Subject: Desktop robotic arm for our training benches

Hello,

We supply training benches to schools and technical colleges, and want to add a servo-driven desktop robotic arm with a gripper. Students will program it to pick up, turn and set down small objects. Our course drives six servo channels, gripper included. We expect to take 2,000 arms a year.

The arm should carry 180 g anywhere in its reach, and reach at least 320 mm from the shoulder joint to the finger tips. Each arm joint should turn at least 150 degrees. The gripper must hold objects up to 45 mm wide, round ones too. Students will close it on hard things and leave it there, and that must not damage it.

It should weigh no more than 1.4 kg. Everything that rests on the bench, cables included, must stay within a 400 mm square centred on the arm. It normally stands loose, but we also want to fix it from above with 3 mm screws.

Our bench supply gives 12 V through a 5.5 x 2.1 mm barrel plug, and we allow 36 W for each arm. A switch within easy reach must cut the drives.

The rooms are dry and heated. The arms run in short moves through hour-long lessons, several times a day. A teacher must be able to change a failed servo with ordinary hand tools.

We understand that you work with the usual range of suppliers: moulding, casting, machining, sheet metal, springs, printed parts, electronics assembly and finishing.

Please tell us openly where a target can't be met.

Kind regards

---

**What the shoulder has to hold**

Six servos, one of them for the gripper, leave five for the arm. I use yaw, shoulder, elbow, wrist pitch and wrist roll. That lets a student approach an object from above or from the side and turn it.

The payload at full stretch sets the hardest case. I plan for 80 mm upper arm, 80 mm forearm, 69 mm from wrist to claw, and 128 mm of claw: 357 mm from shoulder to tips. The grip centre lies at about 350 mm, so 180 g asks 0.18 × 9.81 × 0.35 = 0.62 N m. The arm's own weight adds to that. I estimate 65 g at 40 mm, 145 g at 120, 60 g at 190 and 145 g at 260, which makes 0.68 N m. The total is 1.30 N m.

A standard metal-geared hobby servo, with a 40 x 20 mm case, stalls at 1.32 N m. I rate it at 0.6 of that, 0.8 N m. So it can only just hold the full load at full reach, and can't work there.

I look at two ways out. Two servos on the shoulder would give 1.6 N m, but that makes seven. Moving the elbow and wrist servos down to the base, with belts up the arm, takes 110 g away at a mean 120 mm. That saves 0.13 N m and still leaves 1.17. Neither settles it within the brief, so I put each servo straight on its joint and report the shortfall. All four large joints use the same type of servo, which also means one spare to stock for them. Roll and grip carry far less, and get a 20 g servo of 0.31 N m at stall, 0.19 rated.

**A forearm as short as its servos**

Two standard servos lie end to end in the forearm, with their shafts at the outer ends. From its shaft each one reaches 37 mm inward to the tip of its lug, so 80 mm between axes leaves 6 mm between the lugs. That is close to the shortest forearm that holds both, and short is what the shoulder wants.

The links are pairs of flat 3 mm plates in 5052-H32 aluminium, laser-cut and painted. One shape serves both sides of the forearm, and another both sides of the upper arm. The upper-arm plate is weakest at its two 6 mm cable-tie holes. If one plate takes all 1.30 N m there, the stress is 1,300 / 141 mm³ = 9 MPa, against a fatigue strength of about 115. Screws and handling settle the thickness, not strength.

The near plate of each pitch joint is screwed to a turned horn on the servo's spline. The far plate is screwed to an idler disc, which turns on a brass bush on a stud in the servo's lid. Without the idler, the 5 N beyond the elbow would hang about 28 mm beside the near plate and tilt the output shaft with some 0.15 N m.

At the shoulder, the servo's 54 mm lugs can't enter a closed U. So the near cheek and floor are one piece, sawn and milled from stock 6063 angle, and the far cheek is a plate that stands on two tenons of the floor. The wrist is a fork bent from 3 mm sheet. It slides over the last horn and idler from the front, so those two have no spigots.

**A claw that may be shut on anything**

Plain hinged fingers are the simplest. With jaws 78 mm from their pivots, opening each by 22.5 mm tilts it 17 degrees, and a smooth round object slips out unless friction exceeds tan 17° = 0.3. I take parallelograms instead, so the jaws stay parallel. A ten-tooth pinion drives a toothed crank, which drives a second one. The cranks swing from about 1 to 58 degrees and open the jaws to 51 mm.

A servo left pushing on a hard object sits at stall and heats up. So a spring clutch goes between servo and pinion: two turned plates with a long 5 mm spring lying half in each, round a ring of 11 mm radius. The spring has 0.36 N/mm, is 95 mm long free and 59.5 mm fitted. It yields at 0.36 × 35.5 × 11 = 0.14 N m. If the jaws are blocked for the servo's whole 127 degrees, it reaches 0.24 N m, still under stall.

At 0.14 N m each jaw presses with 0.14 / 0.031 = 4.5 N. To hold 180 g that needs a friction of 1.77 / 9 = 0.2, so I serrate the jaw tips.

**Standing up**

The base is a die casting in A380, which 2,000 a year can carry. It gives wall, fins, feet and screw bosses in one shot, with everything tapered along the pull. A moulded plastic base would weigh some 250 g less and lose 0.30 N m of standing moment. The 48 fins carry eight feet out to a radius of 103 mm, where the drum itself ends at 88.

If the feet ended there, the tipping line with the arm level between two of them would lie 98 mm from the axis. About 765 g of base and body would hold 0.73 N m, and the stretched arm with 180 g pulls 0.74. So each foot has a toe, 10 mm wide and 5 mm high, that reaches out to 130 mm. The line then lies at 122 mm, where 795 g hold 0.95 N m against 1.30 − 5.8 × 0.120 = 0.60. To fix the arm, four drilled posts outside the disc take 3 mm screws from above.

Above the base, four 25 mm brass pillars carry a 3 mm disc with the yaw servo hanging through it. They leave 1 mm under the servo. The controller board lies in the same gap, cut out round the servo, with its sockets at the edge. The yaw servo's own two ball bearings have to take the arm's tilting moment of 1.3 N m. I add no slewing ring, and the play at the tips is to be measured. Whether the bearings can carry it must be worked out first; if not, a ring is needed.

**Power and leads**

At stall, four large servos at 1.8 A and two small at 0.7 A draw 8.6 A. At 6.25 V that is 54 W, over the allowance. Two 5 A converters feed three servos each. Every output has a current shunt, so the controller can see a stall and cut the servo rails. The main switch cuts all drives.

The leads run outside the links in 9 mm spiral wrap, with slack at each joint, and drop through a 20 mm hole in the disc. Their spare length runs round the base on its toes. Loose on the bench, it would reach 176 mm from the axis with nothing to keep it there, so three nylon clips hold it down. It is easy to trace and replace, and also easy to snag. Before release, loops that catch in any pose must be tied closer.

**Putting it together**

Board and pillars go on the base, then the disc with its servo, then the shoulder box. The forearm is built aside and joined by the upper-arm plates. The claw is built on the roll hub while the wrist fork is still open behind, because the hub bolts are driven through notches beside the roll servo. The gripper servo is screwed down last, with a ring gauge centring the pinion in the palm. Then the wrist slides onto the forearm. Last, the leads are plugged in and clipped to the toes.

**Against the brief**

- Payload of 180 g anywhere: missed. With the claw hanging it is met: the shoulder would reach its rating of 0.80 N m only at 160 mm out. Over the bench the wrist's travel lets the 197 mm of wrist and claw point down by about 80 degrees, not quite plumb. With the claw level I estimate 250 mm, to be tested. At full reach the rating leaves 35 g; the elbow, at 0.85 N m with 180 g, is over its rating there too. The large servos must give way to ones of 2.5 N m at stall in the same case, so 1.5 rated. At the same speed each would stall at 1.8 × 2.5 / 1.32 = 3.4 A, so they must be geared slower, to stay within the (5 − 0.7) / 2 = 2.1 A that a converter has for each.
- Reach of 320 mm: met, 357 mm with the jaws shut and 342 mm with them fully open.
- Joint travel of 150 degrees: met, 180 at each arm joint, with the arm unfolded. Some folded poses are barred by the links.
- Objects of 45 mm: met, 51 mm, and round ones clear the palm by 20 mm. Whether the jaws hold 180 g of something smooth is to be tested.
- Gripper left closed: the clutch keeps the servo off stall, but beyond about 65 degrees of wind it holds more than its rated 0.19 N m. Once its shunt shows the jaws blocked, the controller eases the servo back within that angle. Heating is to be tested. At full wind the spring's wire bears about 1,340 MPa in shear, over half its tensile strength, so its fatigue life must be worked out.
- Mass of 1.4 kg: met by the modelled pieces, 1.21 kg, of which the eight toes are about 30 g. That leaves 190 g for heavier servos, leads and the board's electronics; the last two have no mass in the model and must be weighed.
- 400 mm square: met, apart from the supply's own lead, on which the buyer must be asked. The toes reach 130 mm from the axis and the cable loop about 125, where the clips hold it.
- Standing loose: met at rest, even at full stretch with 180 g, where the arm tips with 0.60 N m against 0.95; quick stops are to be tested. Braking with the full 2.5 N m of stronger servos would pull about 2.5 − 10 × 0.120 = 1.3 and tip it, so the controller must soften stops.
- Fixing from above with 3 mm screws: met, through four 3.4 mm holes.
- 12 V and barrel plug: met, by the board's 5.5 x 2.1 mm jack.
- 36 W: missed for a moment if all six stall together, at 62 W, or only three large ones, at 40 W, until the controller steps in; normal running is to be tested. The controller adds up the shunts' currents, and from 4.5 A it slows or backs off the moves. With converters of 90% and 2.4 W for the controller itself, that is 4.5 × 6.25 / 0.9 + 2.4 = 34 W at the plug. It cuts servos only if that fails, since the arm then sinks. The miss stays open until the input gets a 3 A limiter or the buyer allows such peaks.
- Switch: met, at the disc's rim. Without power the arm sinks, since there are no brakes. That could pinch a hand, so a label at the switch, which isn't in the model yet, must say to keep fingers out of the links, and to lower or hold the arm before switching off, unless someone is caught: then switch off at once.
- Servo change with hand tools: met for the four large servos, with screwdrivers, spanners, pliers and hex keys. Missed for the two small ones: changing either unsettles the gear mesh, which needs the ring gauge. One has still to be drawn, to go with each arm. If the buyer won't have that, the gripper servo needs a fixed seat.
- Life through daily lessons: to be tested. The servos' brushes and gears are what I expect to wear first. The roll servo, which has no ball bearings, also takes about 0.3 N m of tilt from the loaded claw when it is level; if it wears loose, the hub needs a bearing. For dry, heated rooms the paint and zinc suffice.

The model below still has the large servos of 1.32 N m. Before its release, a servo of 2.5 N m with gears slow enough must be found, and tried for speed, heat and wear at full reach. The controller's firmware, which the model lacks, must be shown to do what is said above.

design.py (build123d, millimetres) builds the pieces and their assembly, and ends with product, the parts list, where each made piece names the folder of its shop programs. Its other words: bodies: what moves as one, the first standing still; joins: how the copies of a body hold; joints: a tree, each at 0 in the pose drawn; flexible: thin and springy; loops: pins that close a linkage; couples: gears, screws, belts and cables; cables: drawn only; order: each copy with the way it comes from, and how far; show: about six seconds of the product at work; in_place: wound, tied or threaded where it sits; yearly: how many are made in a year; spec: the ratings, loads, sizes and flows of such a product; drives: what moves each axis; tools: tool points with their payload. Part 1 of 2:

FILE: design.py
"""Six-servo desktop teaching arm: die-cast finned base, aluminium plate links, parallel claw."""
from functools import cache
from itertools import groupby
from math import acos, asin, cos, degrees, pi, radians, sin, tan

from build123d import *


UPPER_ARM_ANGLE, FOREARM_ANGLE, WRIST_ANGLE, ROLL_ANGLE, CRANK_ANGLE = 186, 104.5, 9.7, 2.5, 22.5

# ---- Threads, stock and fits
PITCH = {2: 0.4, 2.5: 0.45, 3: 0.5}
CLEAR = {2: 2.4, 2.5: 2.9, 3: 3.4}  # clearance holes, ISO 273 medium
PLATE, CLAW_PLATE, ANGLE_PLATE = 3, 2.5, 1.5
RUNNING_PLAY, END_PLAY, WINDOW_PLAY, LEAD_IN = 0.05, 0.2, 0.25, 0.3

# ---- Base
BASE_D, BASE_H, BASE_WALL, BASE_EDGE_R = 207, 31, 2.5, 1.5
DRUM_FOOT_D, DRUM_TOP_D, BASE_TOP_R, FOOT_LIFT = 176, 170, 80, 1
FINS, FIN_FOOT_T, FIN_TOP_T, FIN_ROOT_R = 48, 2.6, 1.4, 0.8
FIN_SKIRT = [(BASE_D / 2, FOOT_LIFT), (102.4, 11), (99.8, 20)]  # radius, height
FIN_CROWN = [(94.7, 20.3), (91.5, 26), (86.5, 29.3)]
FEET, FOOT_H, FOOT_ROOT_R = 8, 6, 0.6
TOE_R, TOE_L, TOE_W, TOE_H = 130, 30, 10, 5  # the toes carry the feet on past the fins, against tipping
POST_R, POST_D, POST_H = 94.5, 6.6, 19.5
POST_CORE_D, POST_CORE_L = 3.2, 9  # cored from both ends and drilled through, for 3 mm screws into the bench
POST_RIB_R, POST_RIB_T, POST_RIB_L, POST_RIB_ROOT_R = 92.6, 2.2, 12, 0.5
EJECTOR_D, EJECTOR_R, EJECTOR_DEPTH, EJECTOR_ANGLE = 7, 79, 0.2, 30  # the ejector pins' marks, on both sides of each pillar
BOSS_D, BOSS_H = 7, 6  # under the pillars and the board's screws
DRAFT = 3

# ---- Pillars, disc and controller board
HEX_AF, PILLAR_R, PILLAR_L, STUD_L, RELIEF_D, RELIEF_L = 5, 75, 25, 6, 2.3, 1.3
DISC_D, CABLE_HOLE_D, CABLE_HOLE_R = 170, 20, 60
DISC_Z = BASE_H + PILLAR_L
DECK_Z = DISC_Z + PLATE
BOARD_D, BOARD_X, BOARD_T = 124, -9, 1.6
# The tongue brings every socket and the main switch out to the disc's rim
TONGUE_LEFT, TONGUE_RIGHT, TONGUE_FRONT, TONGUE_Y, TONGUE_CORNER, TONGUE_R = -70, 66, -26, 68, (21, 18), 2
BOARD_SERVO_GAP, BOARD_HOLE_D, BOARD_SPACER_D, BOARD_SPACER_L = 3, 3.2, 6, 5
BOARD_Z = BASE_H + BOARD_SPACER_L
BOARD_HOLES = [(-47, -38), (-48, 58), (29, -38), (29, 38)]  # uneven, so that the board fits one way
PIN_PITCH, PIN, PIN_HOLE_D, HEADER_BODY, PLUG_L = 2.54, 0.64, 1, 1.5, 14  # three-pin JR servo plug, 2.54 mm
PLUG_W, PLUG_H, PLUG_KEY, PLUG_PLAY, SHROUD_WALL, SHROUD_END = 3 * PIN_PITCH, 2.5, 0.6, 0.05, 0.9, 10.5
PIN_Z = SHROUD_WALL + PLUG_PLAY + PLUG_H / 2
JACK_PEG, JACK_PEG_D = (-34, TONGUE_Y - 3), 1.6  # locates the 5.5 x 2.1 supply jack
LEAD_NOTCH = (7, 8)  # where the yaw servo's lead comes up through the board
HEADER_X, HEADER_PITCH, HEADER_Y = TONGUE_LEFT + SHROUD_END, 11, 8.5  # two on one side of the rear pillar and four on the other
HEADERS = [(HEADER_X, -HEADER_Y - k * HEADER_PITCH) for k in (1, 0)] + [(HEADER_X, HEADER_Y + k * HEADER_PITCH) for k in range(4)]

# ---- Standard servo: 40 x 20 case, lug holes on 48 x 10, 25-tooth spline. Heights from the lugs' underside.
SERVO_L, SERVO_W, SERVO_NOSE, SERVO_DEPTH = 40, 20, 10, 26.5
LUG_L, LUG_T, LUG_PITCH = 54, 2.5, (48, 10)
SERVO_SHOULDER, SERVO_TOP, SERVO_BOSS, SERVO_COLLAR = 7.5, 10, 11, 11.5
SPLINE = (5.8, 25, 3.5)  # diameter, teeth, length
SPLINE_TOOTH, SERVO_HEEL, NOTCH_W, NOTCH_L, COLLAR_RIM = 0.25, 0.5, 4.5, 4.5, 1.1
SERVO_MID = SERVO_L / 2 - SERVO_NOSE
LUG_HOLES = [(SERVO_MID + i * LUG_PITCH[0] / 2, j * LUG_PITCH[1] / 2) for i in (-1, 1) for j in (-1, 1)]

# ---- Small servo: 29 x 13.5 case, lug holes 35 apart, 21-tooth spline
SMALL_L, SMALL_W, SMALL_NOSE, SMALL_DEPTH = 29, 13.5, 7.5, 18.5
SMALL_LUG_L, SMALL_LUG_T, SMALL_LUG_PITCH = 41, 2, 35
SMALL_SHOULDER, SMALL_TOP, SMALL_BOSS, SMALL_COLLAR = 7, 9, 10.5, 11
SMALL_SPLINE = (4.8, 21, 3)
SMALL_MID = SMALL_L / 2 - SMALL_NOSE
SMALL_HOLES = [(SMALL_MID + i * SMALL_LUG_PITCH / 2, 0) for i in (-1, 1)]
SMALL_GROMMET, SMALL_NOTCH_L = 0.4, 1.8  # from the case's end wall: the lead's grommet, and the notch that passes it with the lead

# ---- Horns and idlers
HORN_D, HORN_T, HORN_L, HORN_HUB_D, HORN_SCREW_R, ACCESS_D = 25, 4, 8, 10, 7.5, 8
HORN_BORE_D, HORN_SEAT = 6, 5.5  # recess for the centre screw
PILOT_L = 1.5  # the spigots of horns and hub, which centre what they carry
YAW_HORN_D, YAW_FLANGE = 38, (0.5, 4.5)
SOCKET_EXTRA, CHIP_ROOM = 0.2, 0.6  # beyond the spline's end
SPLINE_PLAY = 0.02  # on the diameter, of which the coat takes half: a push fit
IDLER_HUB_D, IDLER_BORE_D, IDLER_RECESS_D = 12, 5, 9
BUSH_L, BUSH_BORE_D, BUSH_EDGE, IDLER_STUD_L, IDLER_FLOAT = 2.3, 3.1, 0.1, 12, 0.35  # the float takes up the width of the bent wrist bracket

# ---- Arm. Across it, from its middle plane: the cheeks' inner faces, the servos' lugs, the horns' faces.
CHEEK_Y = 10
CHEEK_OUT = CHEEK_Y + PLATE
LUG_Y = CHEEK_Y - LUG_T
HORN_Y = LUG_Y + SERVO_COLLAR + HORN_L
HEEL_Y = SERVO_DEPTH + SERVO_HEEL - LUG_Y
IDLER_L = HORN_Y - HEEL_Y - IDLER_FLOAT
SHOULDER_X, SHOULDER_RISE = 2, 15.3  # from the yaw axis, and above the bracket's underside
BRACKET_Z = DECK_Z + SERVO_COLLAR + HORN_L
BRACKET_L, BRACKET_TOP, BRACKET_CORNER_R, BRACKET_HEEL_R = 60, 17, 5, 2
TENON_W, TENON_PITCH, TENON_PLAY, TENON_RELIEF_D = 8, 28, 0.2, 3.2  # the far cheek stands on two tenons of the floor
TENONS = [SERVO_MID + i * TENON_PITCH / 2 for i in (-1, 1)]
TIE_HOLES = [(SERVO_MID + i * 25, 13) for i in (-1, 1)]
WINDOW_R = 1.6
UPPER_L, FOREARM_L, LINK_W = 80, 80, 25
LINK_WINDOW_W, LINK_WINDOW_R, UPPER_WINDOWS = 16.5, 5, [(8.5, 44.5), (54, 71.5)]
TIE_X, TIE_Y, TIE_D, PILOT_HOLE_D = 49.3, 7.5, 6, 3
FOREARM_W, FOREARM_END, FOREARM_R = 28, 19, 13
WRIST_L, WRIST_WINDOW, ROLL_Y = 48, (8, 38.5), -4
WRIST_BEND_R = PLATE  # the least that the sheet bears
SPACER_THREAD = 6.5
KEY_ROLL, KEY_NOTCH_W = 30, 3.2  # rolled so far, each hub bolt lies behind a notch of the wrist's window that passes a straight 2.5 mm key

# ---- Roll hub and claw. Along the claw from the hub's face; heights from the palm's middle plane.
HUB_D, HUB_T, HUB_L, HUB_SHANK_D, HUB_BOLT_R = 28, 2.5, 10, 9.5, 10
HUB_PILOT_D, HUB_BORE_D, HUB_SEAT = 8, 4.5, 5.5
CLAW_BRACKET_W, SHELF_Z, CLAW_BEND_R = 31, -28, CLAW_PLATE
SHELF = [(7, CLAW_BRACKET_W / 2), (22, 21.5), (33, 21.5), (37, 12)]
MESH_PLAY, MESH_HOLE_D = 0.6, 3  # the gripper servo shifts on its shelf, so that a ring gauge can centre the pinion in the palm's window
CLAW_WINDOW_W, CLAW_WINDOW_TOP, CLAW_WINDOW_END = 18, -16.5, 16
ANGLE_R, ANGLE_W, ANGLE_END, ANGLE_CORNER_R, ANGLE_BEND_R = 16, 21, 18, 5, ANGLE_PLATE
PALM_BOLTS = [(13, -6), (13, 6)]
PALM = [(7.5, 9.5), (25, 19.5), (55.5, 19.5), (69, 9.5)]
PINION_WINDOW_D, PINION_RING_D, BRIDGE_W, PIVOT_BOSS_D = 17, 23, 5.5, 10
SLOT_START, SLOT_EDGE, SLOT_END, FRONT_WINDOW_D = 19.5, 13, -10, 25
MODULE, CRANK_TEETH, PINION_TEETH, PINION_SHIFT, BACKLASH, PRESSURE_ANGLE = 1.25, 20, 10, 0.3, 0.1, 20
DRIVE_TEETH, FOLLOWER_TEETH = (63, 15), (180, 8)  # first tooth in degrees from the arm, and how many
CRANK_X, CRANK_Y = 44.5, MODULE * CRANK_TEETH / 2
FINGER_PIVOT = (20, -7.5)  # the front pivot from the rear one, on finger and palm alike
GUIDE_X, GUIDE_Y = CRANK_X + FINGER_PIVOT[0], CRANK_Y + FINGER_PIVOT[1]
PINION_BEARING = 162  # from the drive crank's pivot
PINION_DISTANCE = MODULE * ((CRANK_TEETH + PINION_TEETH) / 2 + PINION_SHIFT)
PINION_X = CRANK_X + PINION_DISTANCE * cos(radians(PINION_BEARING))
PINION_Y = -CRANK_Y + PINION_DISTANCE * sin(radians(PINION_BEARING))
CRANK_L, EYE_D, BAR_W, PIVOT_D = 31, 7, 3, 4
FINGER_HEEL_D, FINGER_BOLT, GRIP_Y = 9, (47, -8.7), -13.2
FINGER_BACK = [(1.3, 4.3), (23, -3), (47.5, -3), (52.5, -7)]
FINGER_FRONT = [(40, -9.5), (27, -9.5), (23.5, -12.2), (18, -12.2), (-1.9, -4.1)]
SERRATIONS, SERRATION_PITCH, SERRATION_DEPTH = 5, 1.6, 0.45
WASHER_T = 0.8
LINK_Z = CLAW_PLATE + WASHER_T
PIVOT_END_PLAY = 0.4  # for four thicknesses of sheet and two washers
PIVOT_L, PIVOT_THREAD_L = 2 * (LINK_Z + CLAW_PLATE) + PIVOT_END_PLAY, 6  # shoulder screw 4 x 12; its locknut bears on the shoulder with 1 N m
CRANK_SHUT, CRANK_OPEN = degrees(asin((-GRIP_Y - CRANK_Y) / CRANK_L)) + 0.05, 58
GRIP_OVERTRAVEL = 14  # at the servo, past shut: it takes up backlash and pivot play, then winds the clutch

# ---- Clutch: two plates on a long spring that lies half in each, round a ring channel.
# At 0.36 N/mm it yields from 0.14 N m (4.5 N a jaw), and passes the servo's whole 127 degrees at 0.24 N m, under its stall of 0.31.
CLUTCH_D, CLUTCH_T, CLUTCH_HUB_D, CLUTCH_HUB_L = 31, 3.5, 10, 2.5
CLUTCH_Z = SHELF_Z + SMALL_COLLAR
CLUTCH_FACE_Z = CLUTCH_Z + CLUTCH_HUB_L + CLUTCH_T
SPRING_D, SPRING_WIRE, SPRING_COILS, SPRING_FREE = 5, 0.6, 43, 95  # 59.5 long as fitted, 35 at the end of its travel; its coils meet on the ring's inner side at 33
SPRING_R, SPRING_ARC, DRIVEN_ARC = 11, 310, 312  # the driven plate's channel is longer, so that it drops over the spring's ends
CHANNEL_W, CHANNEL_DEPTH, CHANNEL_RELIEF_D = 5.4, 2.7, 1.6  # deeper than half the coil, which keeps it in the drive plate
MAGNET_D, MAGNET_T, MAGNET_PLAY = 5, 2, 0.1  # between the channel's ends
KEY_D, KEY_AF, KEY_L, KEY_SLOT_L = 8, 6, 2.4, 11  # the pinion's two flats
CLUTCH_SEAT, CLUTCH_SLEEVE_L, CLUTCH_SLEEVE_BORE_D = 5, 14, 2.2
PINION_L = CLUTCH_SEAT + CLUTCH_SLEEVE_L - CLUTCH_HUB_L - 2 * CLUTCH_T - END_PLAY

# ---- Harness
WRAP_D, WRAP_PITCH, WRAP_EDGE, WIRE_D = 9, 10, 0.6, 1.25
COUPLING = (22, 9.5, 5)  # a lead's plug in the socket of its extension
TIE_W, TIE_T, TIE_HEAD, TIE_HARNESS, WRIST_TIE_X = 2.5, 0.9, 4.5, (8.5, 2.3), 14.5
CLIP_R, CLIP_ANGLES = 113, (-45, -90, -135)  # on three toes, away from the sockets
CLIP_BORE_D, CLIP_T, CLIP_W, CLIP_REACH = 10, 1, 8, 10  # the reach is from the loop's middle to the screw

UP = (Align.CENTER, Align.CENTER, Align.MIN)
DOWN = (Align.CENTER, Align.CENTER, Align.MAX)


def polar(r, angle):
    return r * cos(radians(angle)), r * sin(radians(angle))


def both_sides(half):
    """An outline that is symmetric about X, from its half at +Y."""
    return [(x, -y) for x, y in half] + half[::-1]


def horn_screws(angles):
    return [polar(HORN_SCREW_R, a) for a in angles]


HORN_HOLES = horn_screws((0, 90, 180, 270))
YAW_HOLES = horn_screws((45, 135, 225, 315))
END_HOLES = horn_screws((90, 180, 270))
UPPER_HOLES = END_HOLES + [(UPPER_L - x, y) for x, y in END_HOLES]
DISC_LUG_HOLES = [(-x, y) for x, y in LUG_HOLES]
FOREARM_HOLES = LUG_HOLES + [(FOREARM_L - x, y) for x, y in LUG_HOLES]
PILLARS = [polar(PILLAR_R, a) for a in range(0, 360, 90)]
POSTS = [polar(POST_R, a) for a in range(0, 360, 90)]
CLIP_SCREWS = [polar(CLIP_R + CLIP_REACH, a) for a in CLIP_ANGLES]
EJECTORS = [polar(EJECTOR_R, a + way * EJECTOR_ANGLE) for a in range(0, 360, 90) for way in (-1, 1)]
PALM_PIVOTS = [(CRANK_X, -CRANK_Y), (CRANK_X, CRANK_Y), (GUIDE_X, -GUIDE_Y), (GUIDE_X, GUIDE_Y)]


# ======== Shared sketches
def spline_points(spline, play=0):
    d, teeth, _ = spline
    return [polar((d + play) / 2 - SPLINE_TOOTH * (k % 2), k * 180 / teeth) for k in range(2 * teeth)]


def spline_pilot(spline):
    """The drilled hole that the spline is broached into."""
    return round(spline[0] - 2 * SPLINE_TOOTH, 1)


@cache
def servo_window(corner_r=0.5):
    """Passes a standard servo's case, with a notch at each end for the rib and the lead."""
    with BuildSketch() as window:
        with Locations((SERVO_MID, 0)):
            Rectangle(SERVO_L + 2 * WINDOW_PLAY, SERVO_W + 2 * WINDOW_PLAY)
            Rectangle(SERVO_L + 2 * NOTCH_L, NOTCH_W)
        fillet(window.vertices(), corner_r)
    return window.sketch


@cache
def small_window(play, hole_d):
    """Passes a small servo's case, with a notch for its lead; the lug hole at that end opens into the notch."""
    with BuildSketch() as window:
        with Locations((SMALL_MID, 0)):
            RectangleRounded(SMALL_L + 2 * play, SMALL_W + 2 * play, 0.5)
        with Locations((-SMALL_NOSE, 0)):
            RectangleRounded(2 * SMALL_NOTCH_L, NOTCH_W, 0.3)
        SlotCenterPoint((-SMALL_NOSE, 0), SMALL_HOLES[0], hole_d)
    return window.sketch


@cache
def wrist_window():
    """The roll servo's window, with the two notches through which the hub bolts are driven."""
    height, across = polar(HUB_BOLT_R, KEY_ROLL)
    with BuildSketch() as window:
        add(small_window(WINDOW_PLAY, CLEAR[2]))
        SlotCenterPoint((across, 0), (across, height), KEY_NOTCH_W)
    return window.sketch


def flank(teeth, shift=0):
    """Three points of an involute flank, from the base circle to the tip: (radius, degrees from the tooth's middle)."""
    pressure = radians(PRESSURE_ANGLE)
    pitch_r = MODULE * teeth / 2
    base_r, tip_r = pitch_r * cos(pressure), pitch_r + MODULE * (1 + shift)
    half = (MODULE * (pi / 2 + 2 * shift * tan(pressure)) - BACKLASH) / (2 * pitch_r) + tan(pressure) - pressure
    return [(r, degrees(half - tan(acos(base_r / r)) + acos(base_r / r))) for r in (base_r, (base_r + tip_r) / 2, tip_r)]


def root_radius(teeth, shift=0):
    return MODULE * (teeth / 2 - 1.25 + shift)


@cache
def crank_teeth(first, count):
    """A fan of involute teeth with a round root on both sides of each."""
    side, step, root = flank(CRANK_TEETH), 360 / CRANK_TEETH, root_radius(CRANK_TEETH)
    (base_r, base_a), (tip_r, tip_a) = side[0], side[-1]
    start, end = first - step / 2, first + (count - 0.5) * step
    with BuildSketch() as fan:
        with BuildLine():
            Polyline(polar(root, end), (0, 0), polar(root, start))
            TangentArc(polar(root, start), polar(base_r, first - base_a), tangent=polar(1, start + 90))
            for k in range(count):
                at = first + k * step
                ThreePointArc(*[polar(r, at - a) for r, a in side])
                ThreePointArc(polar(tip_r, at - tip_a), polar(tip_r, at), polar(tip_r, at + tip_a))
                ThreePointArc(*[polar(r, at + a) for r, a in side])
                if k < count - 1:
                    ThreePointArc(polar(base_r, at + base_a), polar(root, at + step / 2), polar(base_r, at + step - base_a))
            TangentArc(polar(root, end), polar(base_r, end - step / 2 + base_a), tangent=polar(1, end - 90))
        make_face()
    return fan.sketch


# ======== Base
def make_fin_bay():
    """One pitch of the drum's wall, with its fin drafted and blended at the root."""
    foot_r, top_r, ceiling, pitch = DRUM_FOOT_D / 2, DRUM_TOP_D / 2, BASE_H - BASE_WALL, 360 / FINS
    side, sunk = Plane.XZ.rotated((0, 0, -pitch / 2)), BASE_WALL / 2
    with BuildPart() as bay:
        with BuildSketch(Plane.XZ):
            Polygon((BASE_TOP_R, FOOT_LIFT), (foot_r, FOOT_LIFT), (top_r, BASE_H), (BASE_TOP_R, BASE_H), align=None)
        revolve()
        with BuildSketch(Plane.YZ.offset(BASE_D / 2 + sunk)):
            Polygon((-FIN_FOOT_T / 2, FOOT_LIFT), (FIN_FOOT_T / 2, FOOT_LIFT), (FIN_TOP_T / 2, BASE_H), (-FIN_TOP_T / 2, BASE_H), align=None)
        extrude(amount=top_r - BASE_D / 2 - 2 * sunk)
        fillet([e for e in bay.edges().filter_by(GeomType.LINE, reverse=True) if e.bounding_box().size.Z > FOOT_H], FIN_ROOT_R)
        with BuildSketch(side):
            with BuildLine():
                ThreePointArc(*FIN_SKIRT)
                Line(FIN_SKIRT[-1], FIN_CROWN[0])
                ThreePointArc(*FIN_CROWN)
                Polyline(FIN_CROWN[-1], (top_r - sunk, FIN_CROWN[-1][1]), (foot_r - sunk, FOOT_LIFT), FIN_SKIRT[0])
            make_face()
        revolve(revolution_arc=pitch, mode=Mode.INTERSECT)
        with BuildSketch(side) as wall:  # open below
            Polygon((foot_r - BASE_WALL, FOOT_LIFT), (foot_r, FOOT_LIFT), (top_r, BASE_H), (BASE_TOP_R, BASE_H),
                    (BASE_TOP_R, ceiling), (top_r - BASE_WALL, ceiling), align=None)
            fillet([v for v in wall.vertices() if v.X > BASE_TOP_R + sunk and v.Y > FOOT_H], BASE_EDGE_R)
        revolve(revolution_arc=pitch)
    return bay.part


def make_foot():
    """Joins two fins, and lifts them off the table."""
    gap = 180 / FINS
    outer, inner = BASE_D / 2 - 0.2, DRUM_FOOT_D / 2 - BASE_WALL / 2
    with BuildPart() as foot:
        with BuildSketch(Plane.XY.offset(FOOT_LIFT)) as sole:
            Polygon(polar(inner, -gap), polar(outer, -gap), polar(outer, gap), polar(inner, gap), align=None)
        extrude(sole.sketch, amount=FOOT_H - FOOT_LIFT, taper=DRAFT)
        extrude(sole.sketch, amount=-FOOT_LIFT, taper=2 * DRAFT)
    return foot.part


def make_toe():
    """Carries a foot on past its two fins."""
    with BuildPart() as toe:
        with BuildSketch(Plane.XY.offset(FOOT_LIFT)) as sole:
            with Locations((TOE_R, 0)):
                Rectangle(TOE_L, TOE_W, align=(Align.MAX, Align.CENTER))
        extrude(sole.sketch, amount=TOE_H - FOOT_LIFT, taper=DRAFT)
        extrude(sole.sketch, amount=-FOOT_LIFT, taper=2 * DRAFT)
    return toe.part


@cache
def base_casting():
    bay, foot, toe, ceiling = make_fin_bay(), make_foot(), make_toe(), BASE_H - BASE_WALL
    with BuildPart() as base:
        with PolarLocations(0, FINS, start_angle=180 / FINS):
            add(bay)
        with BuildSketch(Plane.XY.offset(ceiling)):
            Circle(BASE_TOP_R)
        extrude(amount=BASE_WALL)
        with PolarLocations(0, FEET):
            add(foot)
        with BuildSketch(Plane.XY.offset(FOOT_H)):
            with Locations(*POSTS):
                Circle(POST_D / 2)
        extrude(amount=POST_H - FOOT_H, taper=DRAFT / 2)
        treads = base.faces().filter_by(Plane.XY).filter_by_position(Axis.Z, FOOT_H - 0.1, FOOT_H + 0.1)
        fillet([e for tread in treads for e in tread.edges().sort_by(lambda e: (e @ 0.5).length)[:-1]], FOOT_ROOT_R)
        with BuildSketch(Plane.XY.offset(FOOT_H - FOOT_LIFT)):  # a rib ties each post to its two fins
            with PolarLocations(POST_RIB_R, len(POSTS)):
                Rectangle(POST_RIB_T, POST_RIB_L)
        extrude(amount=POST_H - FOOT_H + FOOT_LIFT, taper=DRAFT / 2)
        fillet(base.edges().filter_by(GeomType.PARABOLA), POST_RIB_ROOT_R)  # where rib and post meet, and on round the rib's root
        with PolarLocations(0, FEET):
            add(toe)
        for height, depth in ((POST_H, -POST_CORE_L), (0, POST_CORE_L)):
            with BuildSketch(Plane.XY.offset(height)):
                with Locations(*POSTS):
                    Circle(POST_CORE_D / 2)
            extrude(amount=depth, taper=DRAFT, mode=Mode.SUBTRACT)
        with BuildSketch(Plane.XY.offset(BASE_H)):
            with Locations(*EJECTORS):
                Circle(EJECTOR_D / 2)
        extrude(amount=-EJECTOR_DEPTH, mode=Mode.SUBTRACT)
        with BuildSketch(Plane.XY.offset(ceiling)):
            with Locations(*PILLARS, *BOARD_HOLES):
                Circle(BOSS_D / 2)
        extrude(amount=BASE_WALL - BOSS_H, taper=2 * DRAFT)
    return base.part


def make_base():
    with BuildPart() as base:
        add(base_casting())
        with Locations(*[(x, y, BASE_H) for x, y in PILLARS + BOARD_HOLES]):
            Cylinder(3 / 2, BOSS_H, align=DOWN, mode=Mode.SUBTRACT)
        with Locations(*POSTS):
            Cylinder(CLEAR[3] / 2, POST_H, align=UP, mode=Mode.SUBTRACT)
        with Locations(*CLIP_SCREWS):
            Cylinder(3 / 2, TOE_H, align=UP, mode=Mode.SUBTRACT)
    return base.part


def make_pillar():
    with BuildPart() as pillar:
        with BuildSketch():
            RegularPolygon(HEX_AF / 2, 6, major_radius=False)
        extrude(amount=PILLAR_L)
        for end in (Plane.XY.offset(PILLAR_L), Plane.YX):
            with Locations(end):
                Cylinder(RELIEF_D / 2, RELIEF_L, align=UP)
            with Locations(end.offset(RELIEF_L)):
                Cylinder(3 / 2, STUD_L - RELIEF_L, align=UP)
        tips = pillar.edges().filter_by(GeomType.CIRCLE).group_by(Axis.Z)
        chamfer(tips[0] + tips[-1], LEAD_IN)
    return pillar.part


def make_spacer(length):
    """Hexagon spacer, tapped M2.5 at both ends and drilled through."""
    with BuildPart() as spacer:
        with BuildSketch():
            RegularPolygon(HEX_AF / 2, 6, major_radius=False)
            Circle((2.5 - PITCH[2.5]) / 2, mode=Mode.SUBTRACT)
        extrude(amount=length)
        with Locations((0, 0, 0), (0, 0, length - SPACER_THREAD)):
            Cylinder(2.5 / 2, SPACER_THREAD, align=UP, mode=Mode.SUBTRACT)
    return spacer.part


def make_shoulder_spacer():
    return make_spacer(2 * CHEEK_Y)


def make_forearm_spacer():
    return make_spacer(CHEEK_Y + LUG_Y)


def make_tube(outer, bore, length, edge):
    with BuildPart() as tube:
        Cylinder(outer / 2, length, align=UP)
        chamfer(tube.edges().filter_by(GeomType.CIRCLE), edge)
        Cylinder(bore / 2, length, align=UP, mode=Mode.SUBTRACT)
    return tube.part


def make_board_spacer():
    return make_tube(BOARD_SPACER_D, BOARD_HOLE_D, BOARD_SPACER_L, LEAD_IN)


@cache
def board_outline():
    left, right = TONGUE_CORNER
    with BuildSketch() as outline:
        Polygon((TONGUE_LEFT, TONGUE_FRONT), (TONGUE_RIGHT + TONGUE_FRONT, TONGUE_FRONT), (TONGUE_RIGHT, 0), (TONGUE_RIGHT, TONGUE_Y - right),
                (TONGUE_RIGHT - right, TONGUE_Y), (TONGUE_LEFT + left, TONGUE_Y), (TONGUE_LEFT, TONGUE_Y - left), align=None)
        with Locations((BOARD_X, 0)):
            Circle(BOARD_D / 2)
        with Locations((TONGUE_LEFT, 0)):
            Rectangle(BOARD_D, BOARD_D, align=(Align.MAX, Align.CENTER), mode=Mode.SUBTRACT)
        fillet(outline.vertices(), TONGUE_R)
        with Locations((-SERVO_MID, 0)):
            RectangleRounded(SERVO_L + 2 * BOARD_SERVO_GAP, SERVO_W + 2 * BOARD_SERVO_GAP, BOARD_SERVO_GAP, mode=Mode.SUBTRACT)
        with Locations((SERVO_NOSE + BOARD_SERVO_GAP, 0)):
            RectangleRounded(2 * LEAD_NOTCH[0], LEAD_NOTCH[1], BOARD_SERVO_GAP, mode=Mode.SUBTRACT)
    return outline.sketch


def make_controller_board():
    with BuildPart() as board:
        with BuildSketch():
            add(board_outline())
            with Locations(*BOARD_HOLES):
                Circle(BOARD_HOLE_D / 2, mode=Mode.SUBTRACT)
            with Locations(*HEADERS), GridLocations(0, PIN_PITCH, 1, 3):
                Circle(PIN_HOLE_D / 2, mode=Mode.SUBTRACT)
            with Locations(JACK_PEG):
                Circle(JACK_PEG_D / 2, mode=Mode.SUBTRACT)
        extrude(amount=BOARD_T)
    return board.part


def make_disc():
    with BuildPart() as disc:
        with BuildSketch():
            Circle(DISC_D / 2)
            with PolarLocations(CABLE_HOLE_R, 4):
                Circle(CABLE_HOLE_D / 2, mode=Mode.SUBTRACT)
            with Locations(*PILLARS, *DISC_LUG_HOLES):
                Circle(CLEAR[3] / 2, mode=Mode.SUBTRACT)
            add(servo_window(), rotation=180, mode=Mode.SUBTRACT)
        extrude(amount=PLATE)
    return disc.part


# ======== Horns, idlers and hub
def make_spline_socket(spline):
    """The room that a servo's spline takes in a hub, with a lead-in at its mouth and chip room behind it."""
    mouth, pilot = spline[0] + LEAD_IN, spline_pilot(spline)
    with BuildPart() as socket:
        with BuildSketch():
            Polygon(*spline_points(spline, SPLINE_PLAY), align=None)
        extrude(amount=spline[2] + SOCKET_EXTRA)
        Cylinder(pilot / 2, spline[2] + SOCKET_EXTRA + CHIP_ROOM, align=UP)
        Cone(mouth / 2, pilot / 4, mouth / 2 - pilot / 4, align=UP)
    return socket.part


def make_horn(steps=((HORN_HUB_D, 0), (HORN_D, HORN_L - HORN_T)), pilot=PILOT_L):
    """steps: each diameter, and the height at which it begins. pilot: the height of the spigot for the link's centre hole."""
    socket = make_spline_socket(SPLINE)
    with BuildPart() as horn:
        for (d, start), end in zip(steps, [z for _, z in steps[1:]] + [HORN_L]):
            with Locations((0, 0, start)):
                Cylinder(d / 2, end - start, align=UP)
        chamfer(horn.edges().filter_by(GeomType.CIRCLE).filter_by(lambda e: e.radius > max(steps)[0] / 2 - 0.01), LEAD_IN)
        if pilot:
            with Locations((0, 0, HORN_L)):
                Cylinder((ACCESS_D - RUNNING_PLAY) / 2, pilot, align=UP)
            chamfer(horn.edges().sort_by(Axis.Z)[-1], LEAD_IN)
        add(socket, mode=Mode.SUBTRACT)
        with Locations((0, 0, HORN_L + pilot)):
            CounterBoreHole(CLEAR[3] / 2, HORN_BORE_D / 2, HORN_L + pilot - HORN_SEAT)
            with Locations(*HORN_HOLES):
                Hole(2.5 / 2)
    return horn.part


def make_wrist_horn():
    """Without a spigot, since the wrist's fork slides on across its face."""
    return make_horn(pilot=0)


def make_yaw_horn():
    return make_horn(((HORN_HUB_D, 0), (YAW_HORN_D, YAW_FLANGE[0]), (HORN_D, YAW_FLANGE[1])))


def make_idler():
    with BuildPart() as idler:
        with Locations((0, 0, IDLER_L)):
            Cylinder(HORN_D / 2, HORN_T, align=DOWN)
        chamfer(idler.edges().filter_by(GeomType.CIRCLE), LEAD_IN)
        Cylinder(IDLER_HUB_D / 2, IDLER_L, align=UP)
        with Locations((0, 0, IDLER_L)):
            CounterBoreHole(IDLER_BORE_D / 2, IDLER_RECESS_D / 2, IDLER_L - BUSH_L + 2 * IDLER_FLOAT)
            with Locations(*HORN_HOLES):
                Hole(2.5 / 2)
    return idler.part


def make_idler_bush():
    return make_tube(IDLER_BORE_D - RUNNING_PLAY, BUSH_BORE_D, BUSH_L, BUSH_EDGE)


def make_roll_hub():
    socket = make_spline_socket(SMALL_SPLINE)
    with BuildPart() as hub:
        with Locations((0, 0, HUB_L)):
            Cylinder(HUB_D / 2, HUB_T, align=DOWN)
            Cylinder((HUB_PILOT_D - RUNNING_PLAY) / 2, PILOT_L, align=UP)
        Cylinder(HUB_SHANK_D / 2, HUB_L, align=UP)
        rims = hub.edges().filter_by(GeomType.CIRCLE)
        chamfer(rims.group_by(SortBy.RADIUS)[-1] + rims.group_by(Axis.Z)[-1], LEAD_IN)
        add(socket, mode=Mode.SUBTRACT)
        with Locations((0, 0, HUB_L + PILOT_L)):
            CounterBoreHole(CLEAR[2] / 2, HUB_BORE_D / 2, HUB_L + PILOT_L - HUB_SEAT)
            with PolarLocations(HUB_BOLT_R, 2):
                Hole(CLEAR[3] / 2)
    return hub.part


# ======== Shoulder, upper arm, forearm and wrist
@cache
def cheek_outline():
    with BuildSketch() as cheek:
        with Locations((SERVO_MID, -SHOULDER_RISE)):
            Rectangle(BRACKET_L, SHOULDER_RISE + BRACKET_TOP, align=(Align.CENTER, Align.MIN))
        fillet(cheek.vertices().group_by(Axis.Y)[-1], BRACKET_CORNER_R)
        add(servo_window(WINDOW_R), mode=Mode.SUBTRACT)
        with Locations(*LUG_HOLES, *TIE_HOLES):
            Circle(CLEAR[2.5] / 2, mode=Mode.SUBTRACT)
    return cheek.sketch


@cache
def bracket_floor():
    """Its far edge has two tenons, each with a relief at both roots."""
    with BuildSketch() as floor:
        with Locations((SERVO_MID, -CHEEK_OUT)):
            Rectangle(BRACKET_L, CHEEK_OUT + CHEEK_Y, align=(Align.CENTER, Align.MIN))
        with Locations(*[(x, CHEEK_Y) for x in TENONS]):
            Rectangle(TENON_W, 2 * PLATE)
            with GridLocations(TENON_W + TENON_RELIEF_D, 0, 2, 1):
                Circle(TENON_RELIEF_D / 2, mode=Mode.SUBTRACT)
        chamfer(floor.vertices().group_by(Axis.Y)[-1], LEAD_IN)
    return floor.sketch


def make_shoulder_bracket():
    """Near cheek and floor, cut from a stock angle."""
    with BuildPart() as bracket:
        with BuildSketch(Plane.XZ.offset(CHEEK_Y)):
            add(cheek_outline())
        extrude(amount=PLATE)
        with BuildSketch(Plane.XY.offset(-SHOULDER_RISE)):
            add(bracket_floor())
            with Locations((-SHOULDER_X, 0)):
                Circle(ACCESS_D / 2, mode=Mode.SUBTRACT)
                with Locations(*YAW_HOLES):
                    Circle(CLEAR[2.5] / 2, mode=Mode.SUBTRACT)
        extrude(amount=PLATE)
        fillet(bracket.edges().filter_by(Axis.X).group_by(Axis.Z)[0].sort_by(Axis.Y)[0], BRACKET_HEEL_R)
    return bracket.part


def make_shoulder_cheek():
    with BuildPart() as cheek:  # a piece of its own, since the servo's lugs can't enter a closed U
        with BuildSketch():
            add(cheek_outline())
            with Locations(*[(x, -SHOULDER_RISE) for x in TENONS]):
                Rectangle(TENON_W + TENON_PLAY, 2 * PLATE, mode=Mode.SUBTRACT)
        extrude(amount=PLATE)
    return cheek.part


def make_upper_arm_plate():
    with BuildPart() as plate:
        with BuildSketch():
            with Locations((UPPER_L / 2, 0)):
                SlotCenterToCenter(UPPER_L, LINK_W)
            for start, end in UPPER_WINDOWS:
                with Locations(((start + end) / 2, 0)):
                    RectangleRounded(end - start, LINK_WINDOW_W, LINK_WINDOW_R, mode=Mode.SUBTRACT)
            with Locations((0, 0), (UPPER_L, 0)):
                Circle(ACCESS_D / 2, mode=Mode.SUBTRACT)
            with Locations(*UPPER_HOLES):
                Circle(CLEAR[2.5] / 2, mode=Mode.SUBTRACT)
            with Locations((TIE_X, -TIE_Y), (TIE_X, TIE_Y)):
                Circle(TIE_D / 2, mode=Mode.SUBTRACT)
            with Locations((TIE_X, 0)):
                Circle(PILOT_HOLE_D / 2, mode=Mode.SUBTRACT)
        extrude(amount=PLATE)
    return plate.part


def make_forearm_plate():
    with BuildPart() as plate:
        with BuildSketch():
            with Locations((FOREARM_L / 2, 0)):
                RectangleRounded(FOREARM_L + 2 * FOREARM_END, FOREARM_W, FOREARM_R)
                Circle(PILOT_HOLE_D / 2, mode=Mode.SUBTRACT)
            with Locations(Pos(), Pos(FOREARM_L, 0) * Rot(0, 0, 180)):
                add(servo_window(), mode=Mode.SUBTRACT)
            with Locations(*FOREARM_HOLES):
                Circle(CLEAR[2.5] / 2, mode=Mode.SUBTRACT)
        extrude(amount=PLATE)
    return plate.part


@cache
def wrist_cheek(length):
    """A cheek of the wrist bracket, from its round end to the given length."""
    with BuildSketch() as cheek:
        Circle(LINK_W / 2)
        Rectangle(length, LINK_W, align=(Align.MIN, Align.CENTER))
        with Locations((sum(WRIST_WINDOW) / 2, 0)):
            RectangleRounded(WRIST_WINDOW[1] - WRIST_WINDOW[0], LINK_WINDOW_W, LINK_WINDOW_R, mode=Mode.SUBTRACT)
        Circle(ACCESS_D / 2, mode=Mode.SUBTRACT)
        with Locations(*END_HOLES):
            Circle(CLEAR[2.5] / 2, mode=Mode.SUBTRACT)
    return cheek.sketch


def make_wrist_bracket():
    with BuildPart() as bracket:
        with BuildSketch():
            RectangleRounded(2 * WRIST_L, 2 * (HORN_Y + PLATE), WRIST_BEND_R + PLATE)
            RectangleRounded(2 * (WRIST_L - PLATE), 2 * HORN_Y, WRIST_BEND_R, mode=Mode.SUBTRACT)
        extrude(amount=LINK_W / 2, both=True)
        with BuildSketch(Plane.XZ):
            add(wrist_cheek(WRIST_L))
        extrude(amount=HORN_Y + PLATE, both=True, mode=Mode.INTERSECT)
        with BuildSketch(Plane.YZ.offset(WRIST_L)):
            with Locations((ROLL_Y, 0)):
                add(wrist_window())
                with Locations(SMALL_HOLES[1]):
                    Circle(CLEAR[2] / 2)
        extrude(amount=-PLATE, mode=Mode.SUBTRACT)
    return bracket.part


# ======== Claw
def bent_section(corner, tall, long, t, r):
    """An L of sheet: its outer corner, the far ends of its legs along Y and X, its thickness and inner radius."""
    x, y = corner
    with BuildSketch() as section:
        Polygon((x, y), (long, y), (long, y + t), (x + t, y + t), (x + t, tall), (x, tall), align=None)
        fillet(section.vertices().sort_by_distance((x + t, y + t))[0], r)
        fillet(section.vertices().sort_by_distance((x, y))[0], r + t)
    return section.sketch


@cache
def claw_upright(foot):
    """The claw bracket's back, down to the height foot: across the claw, and up."""
    with BuildSketch() as upright:
        Circle(CLAW_BRACKET_W / 2)
        Rectangle(CLAW_BRACKET_W, -foot, align=(Align.CENTER, Align.MAX))
        with Locations((0, CLAW_WINDOW_TOP)):
            RectangleRounded(CLAW_WINDOW_W, -foot, CLAW_WINDOW_W / 2 - 0.5, align=(Align.CENTER, Align.MAX), mode=Mode.SUBTRACT)
        Circle(HUB_PILOT_D / 2, mode=Mode.SUBTRACT)
        with PolarLocations(HUB_BOLT_R, 2, start_angle=90):
            Circle(CLEAR[3] / 2, mode=Mode.SUBTRACT)
    return upright.sketch


@cache
def claw_shelf(start):
    """The shelf that carries the gripper servo, from the length start."""
    with BuildSketch() as shelf:
        Polygon(*both_sides([(start, CLAW_BRACKET_W / 2)] + SHELF), align=None)
        fillet([v for v in shelf.vertices() if v.X > SHELF[0][0] + 1], 3)
        with Locations((CLAW_WINDOW_END, 0)):
            RectangleRounded(2 * CLAW_WINDOW_END, CLAW_WINDOW_W, CLAW_WINDOW_W / 2 - 0.5, align=(Align.MAX, Align.CENTER), mode=Mode.SUBTRACT)
        with Locations(Pos(PINION_X, PINION_Y) * Rot(0, 0, 90)):
            add(small_window(MESH_PLAY, MESH_HOLE_D), mode=Mode.SUBTRACT)
            with Locations(SMALL_HOLES[1]):
                Circle(MESH_HOLE_D / 2, mode=Mode.SUBTRACT)
    return shelf.sketch


def make_claw_bracket():
    bend, foot = CLAW_PLATE + CLAW_BEND_R, SHELF_Z - CLAW_PLATE
    section = bent_section((0, foot), CLAW_BRACKET_W, bend + 1, CLAW_PLATE, CLAW_BEND_R)
    with BuildPart() as bracket:
        with BuildSketch(Plane.XZ):
            add(section)
        extrude(amount=CLAW_BRACKET_W / 2, both=True)
        with BuildSketch(Plane.YZ):
            add(claw_upright(foot))
        extrude(amount=bend, mode=Mode.INTERSECT)
        with BuildSketch(Plane.XY.offset(foot)):
            add(claw_shelf(bend))
        extrude(amount=CLAW_PLATE)
    return bracket.part


@cache
def angle_upright(foot):
    with BuildSketch() as upright:
        Circle(ANGLE_R)
        with Locations((0, foot)):
            Rectangle(ANGLE_W, ANGLE_R, align=(Align.CENTER, Align.MIN), mode=Mode.INTERSECT)
        with Locations((0, HUB_BOLT_R)):
            Circle(CLEAR[3] / 2, mode=Mode.SUBTRACT)
    return upright.sketch


@cache
def angle_foot(start):
    with BuildSketch() as foot:
        with Locations((start, 0)):
            Rectangle(ANGLE_END - start, ANGLE_W, align=(Align.MIN, Align.CENTER))
        fillet(foot.vertices().group_by(Axis.X)[-1], ANGLE_CORNER_R)
        with Locations(*PALM_BOLTS):
            Circle(CLEAR[3] / 2, mode=Mode.SUBTRACT)
    return foot.sketch


def make_palm_angle():
    bend = CLAW_PLATE + ANGLE_PLATE + ANGLE_BEND_R
    section = bent_section((CLAW_PLATE, CLAW_PLATE), ANGLE_R + 1, bend + 1, ANGLE_PLATE, ANGLE_BEND_R)
    with BuildPart() as angle:
        with BuildSketch(Plane.XZ):
            add(section)
        extrude(amount=ANGLE_W / 2, both=True)
        with BuildSketch(Plane.YZ):
            add(angle_upright(CLAW_PLATE))
        extrude(amount=bend, mode=Mode.INTERSECT)
        with BuildSketch(Plane.XY.offset(CLAW_PLATE)):
            add(angle_foot(bend))
        extrude(amount=ANGLE_PLATE)
    return angle.part


def palm_windows():
    """The slot that curves round the pinion's ring and the D ahead of it; a bridge between them carries the crank pivots."""
    back, front = CRANK_X - BRIDGE_W / 2, CRANK_X + BRIDGE_W / 2
    with BuildSketch() as windows:
        Polygon((SLOT_START, PINION_Y), (PINION_X, PINION_Y), (PINION_X, SLOT_END), (back, SLOT_END), (back, SLOT_EDGE), (SLOT_START, SLOT_EDGE), align=None)
        with Locations((PINION_X, PINION_Y)):
            Circle(PINION_RING_D / 2, mode=Mode.SUBTRACT)
        with BuildLine():
            ThreePointArc((front, -FRONT_WINDOW_D / 2), (front + FRONT_WINDOW_D / 2, 0), (front, FRONT_WINDOW_D / 2))
            Line((front, FRONT_WINDOW_D / 2), (front, -FRONT_WINDOW_D / 2))
        make_face()
        with Locations(*PALM_PIVOTS[:2]):
            Circle(PIVOT_BOSS_D / 2, mode=Mode.SUBTRACT)
        fillet([v for v in windows.vertices() if v.X < SLOT_START + 1], 3.5)
    return windows.sketch


def make_palm_plate():
    windows = palm_windows()
    with BuildPart() as palm:
        with BuildSketch() as outline:
            Polygon(*both_sides(PALM), align=None)
            fillet(outline.vertices(), 1)
            add(windows, mode=Mode.SUBTRACT)
            with Locations((PINION_X, PINION_Y)):
                Circle(PINION_WINDOW_D / 2, mode=Mode.SUBTRACT)
            with Locations(*PALM_PIVOTS):
                Circle(PIVOT_D / 2, mode=Mode.SUBTRACT)
            with Locations(*PALM_BOLTS):
                Circle(CLEAR[3] / 2, mode=Mode.SUBTRACT)
        extrude(amount=CLAW_PLATE)
    return palm.part


def make_crank(teeth, rim=False):
    """rim: the side without teeth is as large as the tips."""
    step, tip_r = 360 / CRANK_TEETH, flank(CRANK_TEETH)[-1][0]
    with BuildPart() as crank:
        with BuildSketch() as outline:
            Circle(root_radius(CRANK_TEETH))
            add(crank_teeth(*teeth))
            with Locations((CRANK_L / 2, 0)):
                SlotCenterToCenter(CRANK_L, EYE_D)
            if rim:
                with BuildLine():
                    edge = CenterArc((0, 0), tip_r, 0, teeth[0] - 1.25 * step)
                    Polyline(edge @ 1, (0, 0), edge @ 0)
                make_face()
            fillet([v for v in outline.vertices() if abs(abs(v.Y) - EYE_D / 2) < 0.01 and 0 < v.X < tip_r], 1.5)
            if rim:
                fillet(outline.vertices().sort_by_distance(polar(root_radius(CRANK_TEETH), teeth[0] - 1.25 * step))[0], 1)
            with Locations((0, 0), (CRANK_L, 0)):
                Circle(PIVOT_D / 2, mode=Mode.SUBTRACT)
        extrude(amount=CLAW_PLATE)
    return crank.part


def make_drive_crank():
    return make_crank(DRIVE_TEETH)


def make_follower_crank():
    return make_crank(FOLLOWER_TEETH, rim=True)


def make_claw_link():
    with BuildPart() as link:
        with BuildSketch() as outline:
            Rectangle(CRANK_L, BAR_W, align=(Align.MIN, Align.CENTER))
            with Locations((0, 0), (CRANK_L, 0)):
                Circle(EYE_D / 2)
            fillet([v for v in outline.vertices() if abs(abs(v.Y) - BAR_W / 2) < 0.01], 1.5)
            with Locations((0, 0), (CRANK_L, 0)):
                Circle(PIVOT_D / 2, mode=Mode.SUBTRACT)
        extrude(amount=CLAW_PLATE)
    return link.part


def make_finger_plate():
    tip = FINGER_BACK[-1][0]
    serrated = [(tip - k * SERRATION_PITCH / 2, GRIP_Y + SERRATION_DEPTH * (1 - k % 2)) for k in range(2 * SERRATIONS)]
    with BuildPart() as finger:
        with BuildSketch():
            with BuildLine():
                Polyline(*FINGER_BACK, *serrated, (serrated[-1][0] - 1, GRIP_Y), *FINGER_FRONT)
                ThreePointArc(FINGER_FRONT[-1], (-FINGER_HEEL_D / 2, 0), FINGER_BACK[0])
            make_face()
            with Locations((0, 0), FINGER_PIVOT):
                Circle(PIVOT_D / 2, mode=Mode.SUBTRACT)
            with Locations(FINGER_BOLT):
                Circle(CLEAR[3] / 2, mode=Mode.SUBTRACT)
        extrude(amount=CLAW_PLATE)
    return finger.part


def channel_ends(arc):
    """A place at each end of the ring channel, half a relief short of its end wall, with X along that wall."""
    return [Rot(0, 0, 90 + way * arc / 2) * Pos(SPRING_R, -way * CHANNEL_RELIEF_D / 2) for way in (-1, 1)]


@cache
def spring_channel(arc):
    """Square ends for the spring; the corners are relieved sideways."""
    with BuildSketch() as channel:
        with BuildLine():
            inner, outer = [CenterArc((0, 0), SPRING_R + way * CHANNEL_W / 2, 90 - arc / 2, arc) for way in (-1, 1)]
            for end in (0, 1):
                Line(inner @ end, outer @ end)
        make_face()
        with Locations(*channel_ends(arc)), GridLocations(CHANNEL_W, 0, 2, 1):
            Circle(CHANNEL_RELIEF_D / 2)
    return channel.sketch

def make_clutch_disc(face, way, arc):
    """A clutch plate whose working face lies at the height face, with its body above (1) or below (-1)."""
    with BuildPart() as plate:
        with BuildSketch(Plane.XY.offset(face)):
            Circle(CLUTCH_D / 2)
        extrude(amount=way * CLUTCH_T)
        chamfer(plate.edges().filter_by(GeomType.CIRCLE), LEAD_IN)
        with BuildSketch(Plane.XY.offset(face)):
            add(spring_channel(arc))
        extrude(amount=way * CHANNEL_DEPTH, mode=Mode.SUBTRACT)
        with BuildSketch(Plane.XY.offset(face)):
            with Locations((0, -SPRING_R)):
                Circle((MAGNET_D + MAGNET_PLAY) / 2)
        extrude(amount=way * (MAGNET_T + MAGNET_PLAY), mode=Mode.SUBTRACT)
    return plate.part


def make_clutch_drive_plate():
    top = CLUTCH_HUB_L + CLUTCH_T
    disc, socket = make_clutch_disc(top, -1, SPRING_ARC), make_spline_socket(SMALL_SPLINE)
    with BuildPart() as plate:
        add(disc)
        Cylinder(CLUTCH_HUB_D / 2, CLUTCH_HUB_L, align=UP)
        add(socket, mode=Mode.SUBTRACT)
        with Locations((0, 0, top)):
            CounterBoreHole(CLUTCH_SLEEVE_BORE_D / 2, PIVOT_D / 2, top - CLUTCH_SEAT)
    return plate.part


def make_clutch_driven_plate():
    disc = make_clutch_disc(0, 1, DRIVEN_ARC)
    with BuildPart() as plate:
        add(disc)
        with BuildSketch():  # lead-ins for the spring's ends
            with Locations(*channel_ends(DRIVEN_ARC)):
                SlotCenterToCenter(CHANNEL_W, CHANNEL_RELIEF_D + 2 * LEAD_IN)
        extrude(amount=2 * LEAD_IN, taper=45, mode=Mode.SUBTRACT)
        with BuildSketch(Plane.XY.offset(CLUTCH_T)):
            SlotOverall(KEY_SLOT_L, KEY_AF + RUNNING_PLAY)
        extrude(amount=-KEY_L - END_PLAY / 2, mode=Mode.SUBTRACT)
        Hole(PIVOT_D / 2)
    return plate.part


def make_clutch_sleeve():
    return make_tube(PIVOT_D - RUNNING_PLAY, CLUTCH_SLEEVE_BORE_D, CLUTCH_SLEEVE_L, LEAD_IN)


def make_pinion():
    side, root = flank(PINION_TEETH, PINION_SHIFT), root_radius(PINION_TEETH, PINION_SHIFT)
    with BuildSketch() as tooth:
        with BuildLine():
            for way in (-1, 1):
                Line((0, 0), polar(side[0][0], way * side[0][1]))
                ThreePointArc(*[polar(r, way * a) for r, a in side])
            ThreePointArc(*[polar(side[-1][0], way * side[-1][1]) for way in (-1, 0, 1)])
        make_face()
    with BuildPart() as pinion:
        with BuildSketch():
            Circle(root)
            with PolarLocations(0, PINION_TEETH):
                add(tooth.sketch)
        extrude(amount=PINION_L)
        with BuildSketch():
            Circle(KEY_D / 2)
            Rectangle(KEY_D, KEY_AF, mode=Mode.INTERSECT)
        extrude(amount=-KEY_L)
        Hole(PIVOT_D / 2)
    return pinion.part


# ======== Bought parts
def make_servo_shell(length, width, nose, depth, lug_l, lug_t, shoulder, top, boss, spline):
    """A servo's case: middle, lid and gear cover with their seams, the lugs, the raised gear housing and the output's boss."""
    mid = length / 2 - nose
    with BuildPart() as case:
        with BuildSketch(Plane.XY.offset(-depth)):
            with Locations((mid, 0)):
                RectangleRounded(length, width, 1.3)
        extrude(amount=depth + shoulder)
        chamfer(case.faces().sort_by(Axis.Z)[0].edges(), 0.5)
        with BuildSketch(Plane.XY.offset(3 - depth), Plane.XY.offset(-3)):
            with Locations((mid, 0)):
                Rectangle(length + 1, width + 1)
                RectangleRounded(length - 0.4, width - 0.4, 1.1, mode=Mode.SUBTRACT)
        extrude(amount=0.3, mode=Mode.SUBTRACT)
        with BuildSketch():
            with Locations((mid, 0)):
                RectangleRounded(lug_l, width - 1.5, 1.5)
        extrude(amount=lug_t)
        with BuildSketch(Plane.XY.offset(shoulder)):
            with Locations((0.5 - nose, 0)):
                RectangleRounded(0.88 * length, width - 0.6, 2, align=(Align.MIN, Align.CENTER))
        extrude(amount=top - shoulder, taper=25)
        with BuildSketch(Plane.XY.offset(top)):
            Circle(0.36 * width)
            with Locations((0.3 * width, 0)):
                Circle(0.25 * width)
        extrude(amount=boss - top)
        with Locations((mid, 0, -depth)), GridLocations(length - 0.24 * width, 0.76 * width, 2, 2):  # the lid's four cross-recess screws
            Cylinder(0.085 * width, 1.2, align=UP, mode=Mode.SUBTRACT)
            with Locations((0, 0, 1.2)):
                Cylinder(0.065 * width, 1.4, align=DOWN)
            for turn in (0, 90):
                Box(0.085 * width, 0.02 * width, 1, rotation=(0, 0, turn), mode=Mode.SUBTRACT)
        with Locations((0, 0, boss)):
            Cylinder(spline[0] / 2 + COLLAR_RIM + 0.03, boss, align=DOWN, mode=Mode.SUBTRACT)
    return case.part


def make_servo_case():
    shell = make_servo_shell(SERVO_L, SERVO_W, SERVO_NOSE, SERVO_DEPTH, LUG_L, LUG_T, SERVO_SHOULDER, SERVO_TOP, SERVO_BOSS, SPLINE)
    with BuildPart() as case:
        add(shell)
        with BuildSketch(Plane.XZ):  # a rib on each lug
            for way in (-1, 1):
                wall = SERVO_MID + way * SERVO_L / 2
                Polygon(*[(wall, LUG_T), (wall + way * (NOTCH_L - 0.5), LUG_T), (wall, LUG_T + 2)][::way], align=None)
        extrude(amount=0.6, both=True)
        with Locations((-SERVO_NOSE, 0, 3 - SERVO_DEPTH)):  # the lead's grommet
            Box(3, NOTCH_W - 0.5, 3)
        with Locations(*LUG_HOLES):
            Cylinder(CLEAR[3] / 2, LUG_T, align=UP, mode=Mode.SUBTRACT)
        with Locations((0, 0, -SERVO_DEPTH - SERVO_HEEL)):  # boss with a brass insert for the idler
            Cylinder(ACCESS_D / 2, SERVO_HEEL, align=UP)
            Cylinder(3 / 2, 6, align=UP, mode=Mode.SUBTRACT)
    return case.part


def make_small_servo_case():
    shell = make_servo_shell(SMALL_L, SMALL_W, SMALL_NOSE, SMALL_DEPTH, SMALL_LUG_L, SMALL_LUG_T, SMALL_SHOULDER, SMALL_TOP, SMALL_BOSS, SMALL_SPLINE)
    with BuildPart() as case:
        add(shell)
        with Locations((-SMALL_NOSE, 0, 3 - SMALL_DEPTH)):  # the lead's grommet
            Box(2 * SMALL_GROMMET, NOTCH_W - 0.5, 2.5)
        with Locations(*SMALL_HOLES):
            Cylinder(CLEAR[2] / 2, SMALL_LUG_T, align=UP, mode=Mode.SUBTRACT)
    return case.part


def make_output(collar, spline, thread):
    d, _, length = spline
    with BuildPart() as shaft:
        with Locations((0, 0, collar)):
            Cylinder(d / 2 + LEAD_IN, length, align=UP)
        chamfer(shaft.edges().sort_by(Axis.Z)[-1], 2 * LEAD_IN)
        with BuildSketch(Plane.XY.offset(collar)):
            Polygon(*spline_points(spline), align=None)
        extrude(amount=length, mode=Mode.INTERSECT)
        Cylinder(d / 2 + COLLAR_RIM, collar, align=UP)
        with Locations((0, 0, collar + length)):
            Hole(thread / 2, 6)
    return shaft.part


def make_servo_output():
    return make_output(SERVO_COLLAR, SPLINE, 3)


def make_small_servo_output():
    return make_output(SMALL_COLLAR, SMALL_SPLINE, 2)


@cache
def make_pan_screw(d, length):
    """ISO 7045, cross recess."""
    head_d, head_h = {2: (4, 1.6), 2.5: (5, 2.1), 3: (5.6, 2.4)}[d]
    with BuildPart() as screw:
        Cylinder(head_d / 2, head_h, align=UP)
        fillet(screw.edges().sort_by(Axis.Z)[-1], 0.55 * head_h)
        Cylinder(d / 2, length, align=DOWN)
        chamfer(screw.edges().sort_by(Axis.Z)[0], 0.12 * d)
        with BuildSketch(Plane.XZ, Plane.YZ):
            Polygon((-0.5 * d, head_h), (-0.12 * d, 0.35 * head_h), (0.12 * d, 0.35 * head_h), (0.5 * d, head_h), align=None)
        extrude(amount=0.11 * d, both=True, mode=Mode.SUBTRACT)
    return screw.part


def make_pivot_screw():
    """Pan-head shoulder screw, M3."""
    threaded = make_pan_screw(3, PIVOT_L + PIVOT_THREAD_L)
    with BuildPart() as screw:
        add(threaded)
        Cylinder((PIVOT_D - RUNNING_PLAY) / 2, PIVOT_L, align=DOWN)
    return screw.part


@cache
def make_cap_screw(length):
    """ISO 4762, M3."""
    with BuildPart() as screw:
        Cylinder(5.5 / 2, 3, align=UP)
        Cylinder(3 / 2, length, align=DOWN)
        ends = screw.edges().filter_by(GeomType.CIRCLE).sort_by(Axis.Z)
        chamfer([ends[0], ends[-1]], 0.3)
        with BuildSketch(Plane.XY.offset(3)):
            RegularPolygon(2.5 / 2, 6, major_radius=False)
        extrude(amount=-1.6, mode=Mode.SUBTRACT)
    return screw.part


def make_idler_stud():
    """ISO 4026, M3."""
    with BuildPart() as stud:
        Cylinder(3 / 2, IDLER_STUD_L, align=DOWN)
        chamfer(stud.edges().sort_by(Axis.Z)[0], 0.35)
        with BuildSketch():
            RegularPolygon(1.5 / 2, 6, major_radius=False)
        extrude(amount=-2, mode=Mode.SUBTRACT)
    return stud.part


@cache
def make_nut(d, lock=False):
    """ISO 4032; with lock, ISO 10511."""
    af, h = {2: (4, 1.6), 2.5: (5, 2), 3: (5.5, 2.4)}[d]
    with BuildPart() as nut:
        Cylinder(0.58 * af, h, align=UP)
        chamfer(nut.edges().filter_by(GeomType.CIRCLE), 0.07 * af)
        with BuildSketch():
            RegularPolygon(af / 2, 6, major_radius=False)
        extrude(amount=h, mode=Mode.INTERSECT)
        if lock:
            Cylinder(5.2 / 2, 4, align=UP)
            fillet(nut.edges().sort_by(Axis.Z)[-1], 0.7)
        Hole(d / 2)
    return nut.part


@cache
def make_washer(d):
    """ISO 7089."""
    bore, outer, t = {2: (2.2, 5, 0.3), 3: (3.2, 7, 0.5), 4: (4.3, 9, WASHER_T)}[d]
    with BuildPart() as washer:
        Cylinder(outer / 2, t, align=UP)
        Hole(bore / 2)
    return washer.part


def make_clutch_spring():
    """The envelope of a straight stock spring, as it lies squeezed in its channel."""
    with BuildPart() as spring:
        with BuildSketch(Plane.XZ.rotated((0, 0, 90 - SPRING_ARC / 2))):
            with Locations((SPRING_R, 0)):
                Circle(SPRING_D / 2)
                Circle(SPRING_D / 2 - SPRING_WIRE, mode=Mode.SUBTRACT)
        revolve(revolution_arc=SPRING_ARC)
    return spring.part


def make_magnet():
    with BuildPart() as magnet:
        Cylinder(MAGNET_D / 2, MAGNET_T, align=UP)
        chamfer(magnet.edges().filter_by(GeomType.CIRCLE), 0.15)
    return magnet.part


@cache
def plug_section(play=0):
    """A JR plug's section, with two bevels as its key."""
    with BuildSketch() as section:
        Rectangle(PLUG_W + 2 * play, PLUG_H + 2 * play)
        chamfer(section.vertices().group_by(Axis.Y)[-1], PLUG_KEY)
    return section.sketch
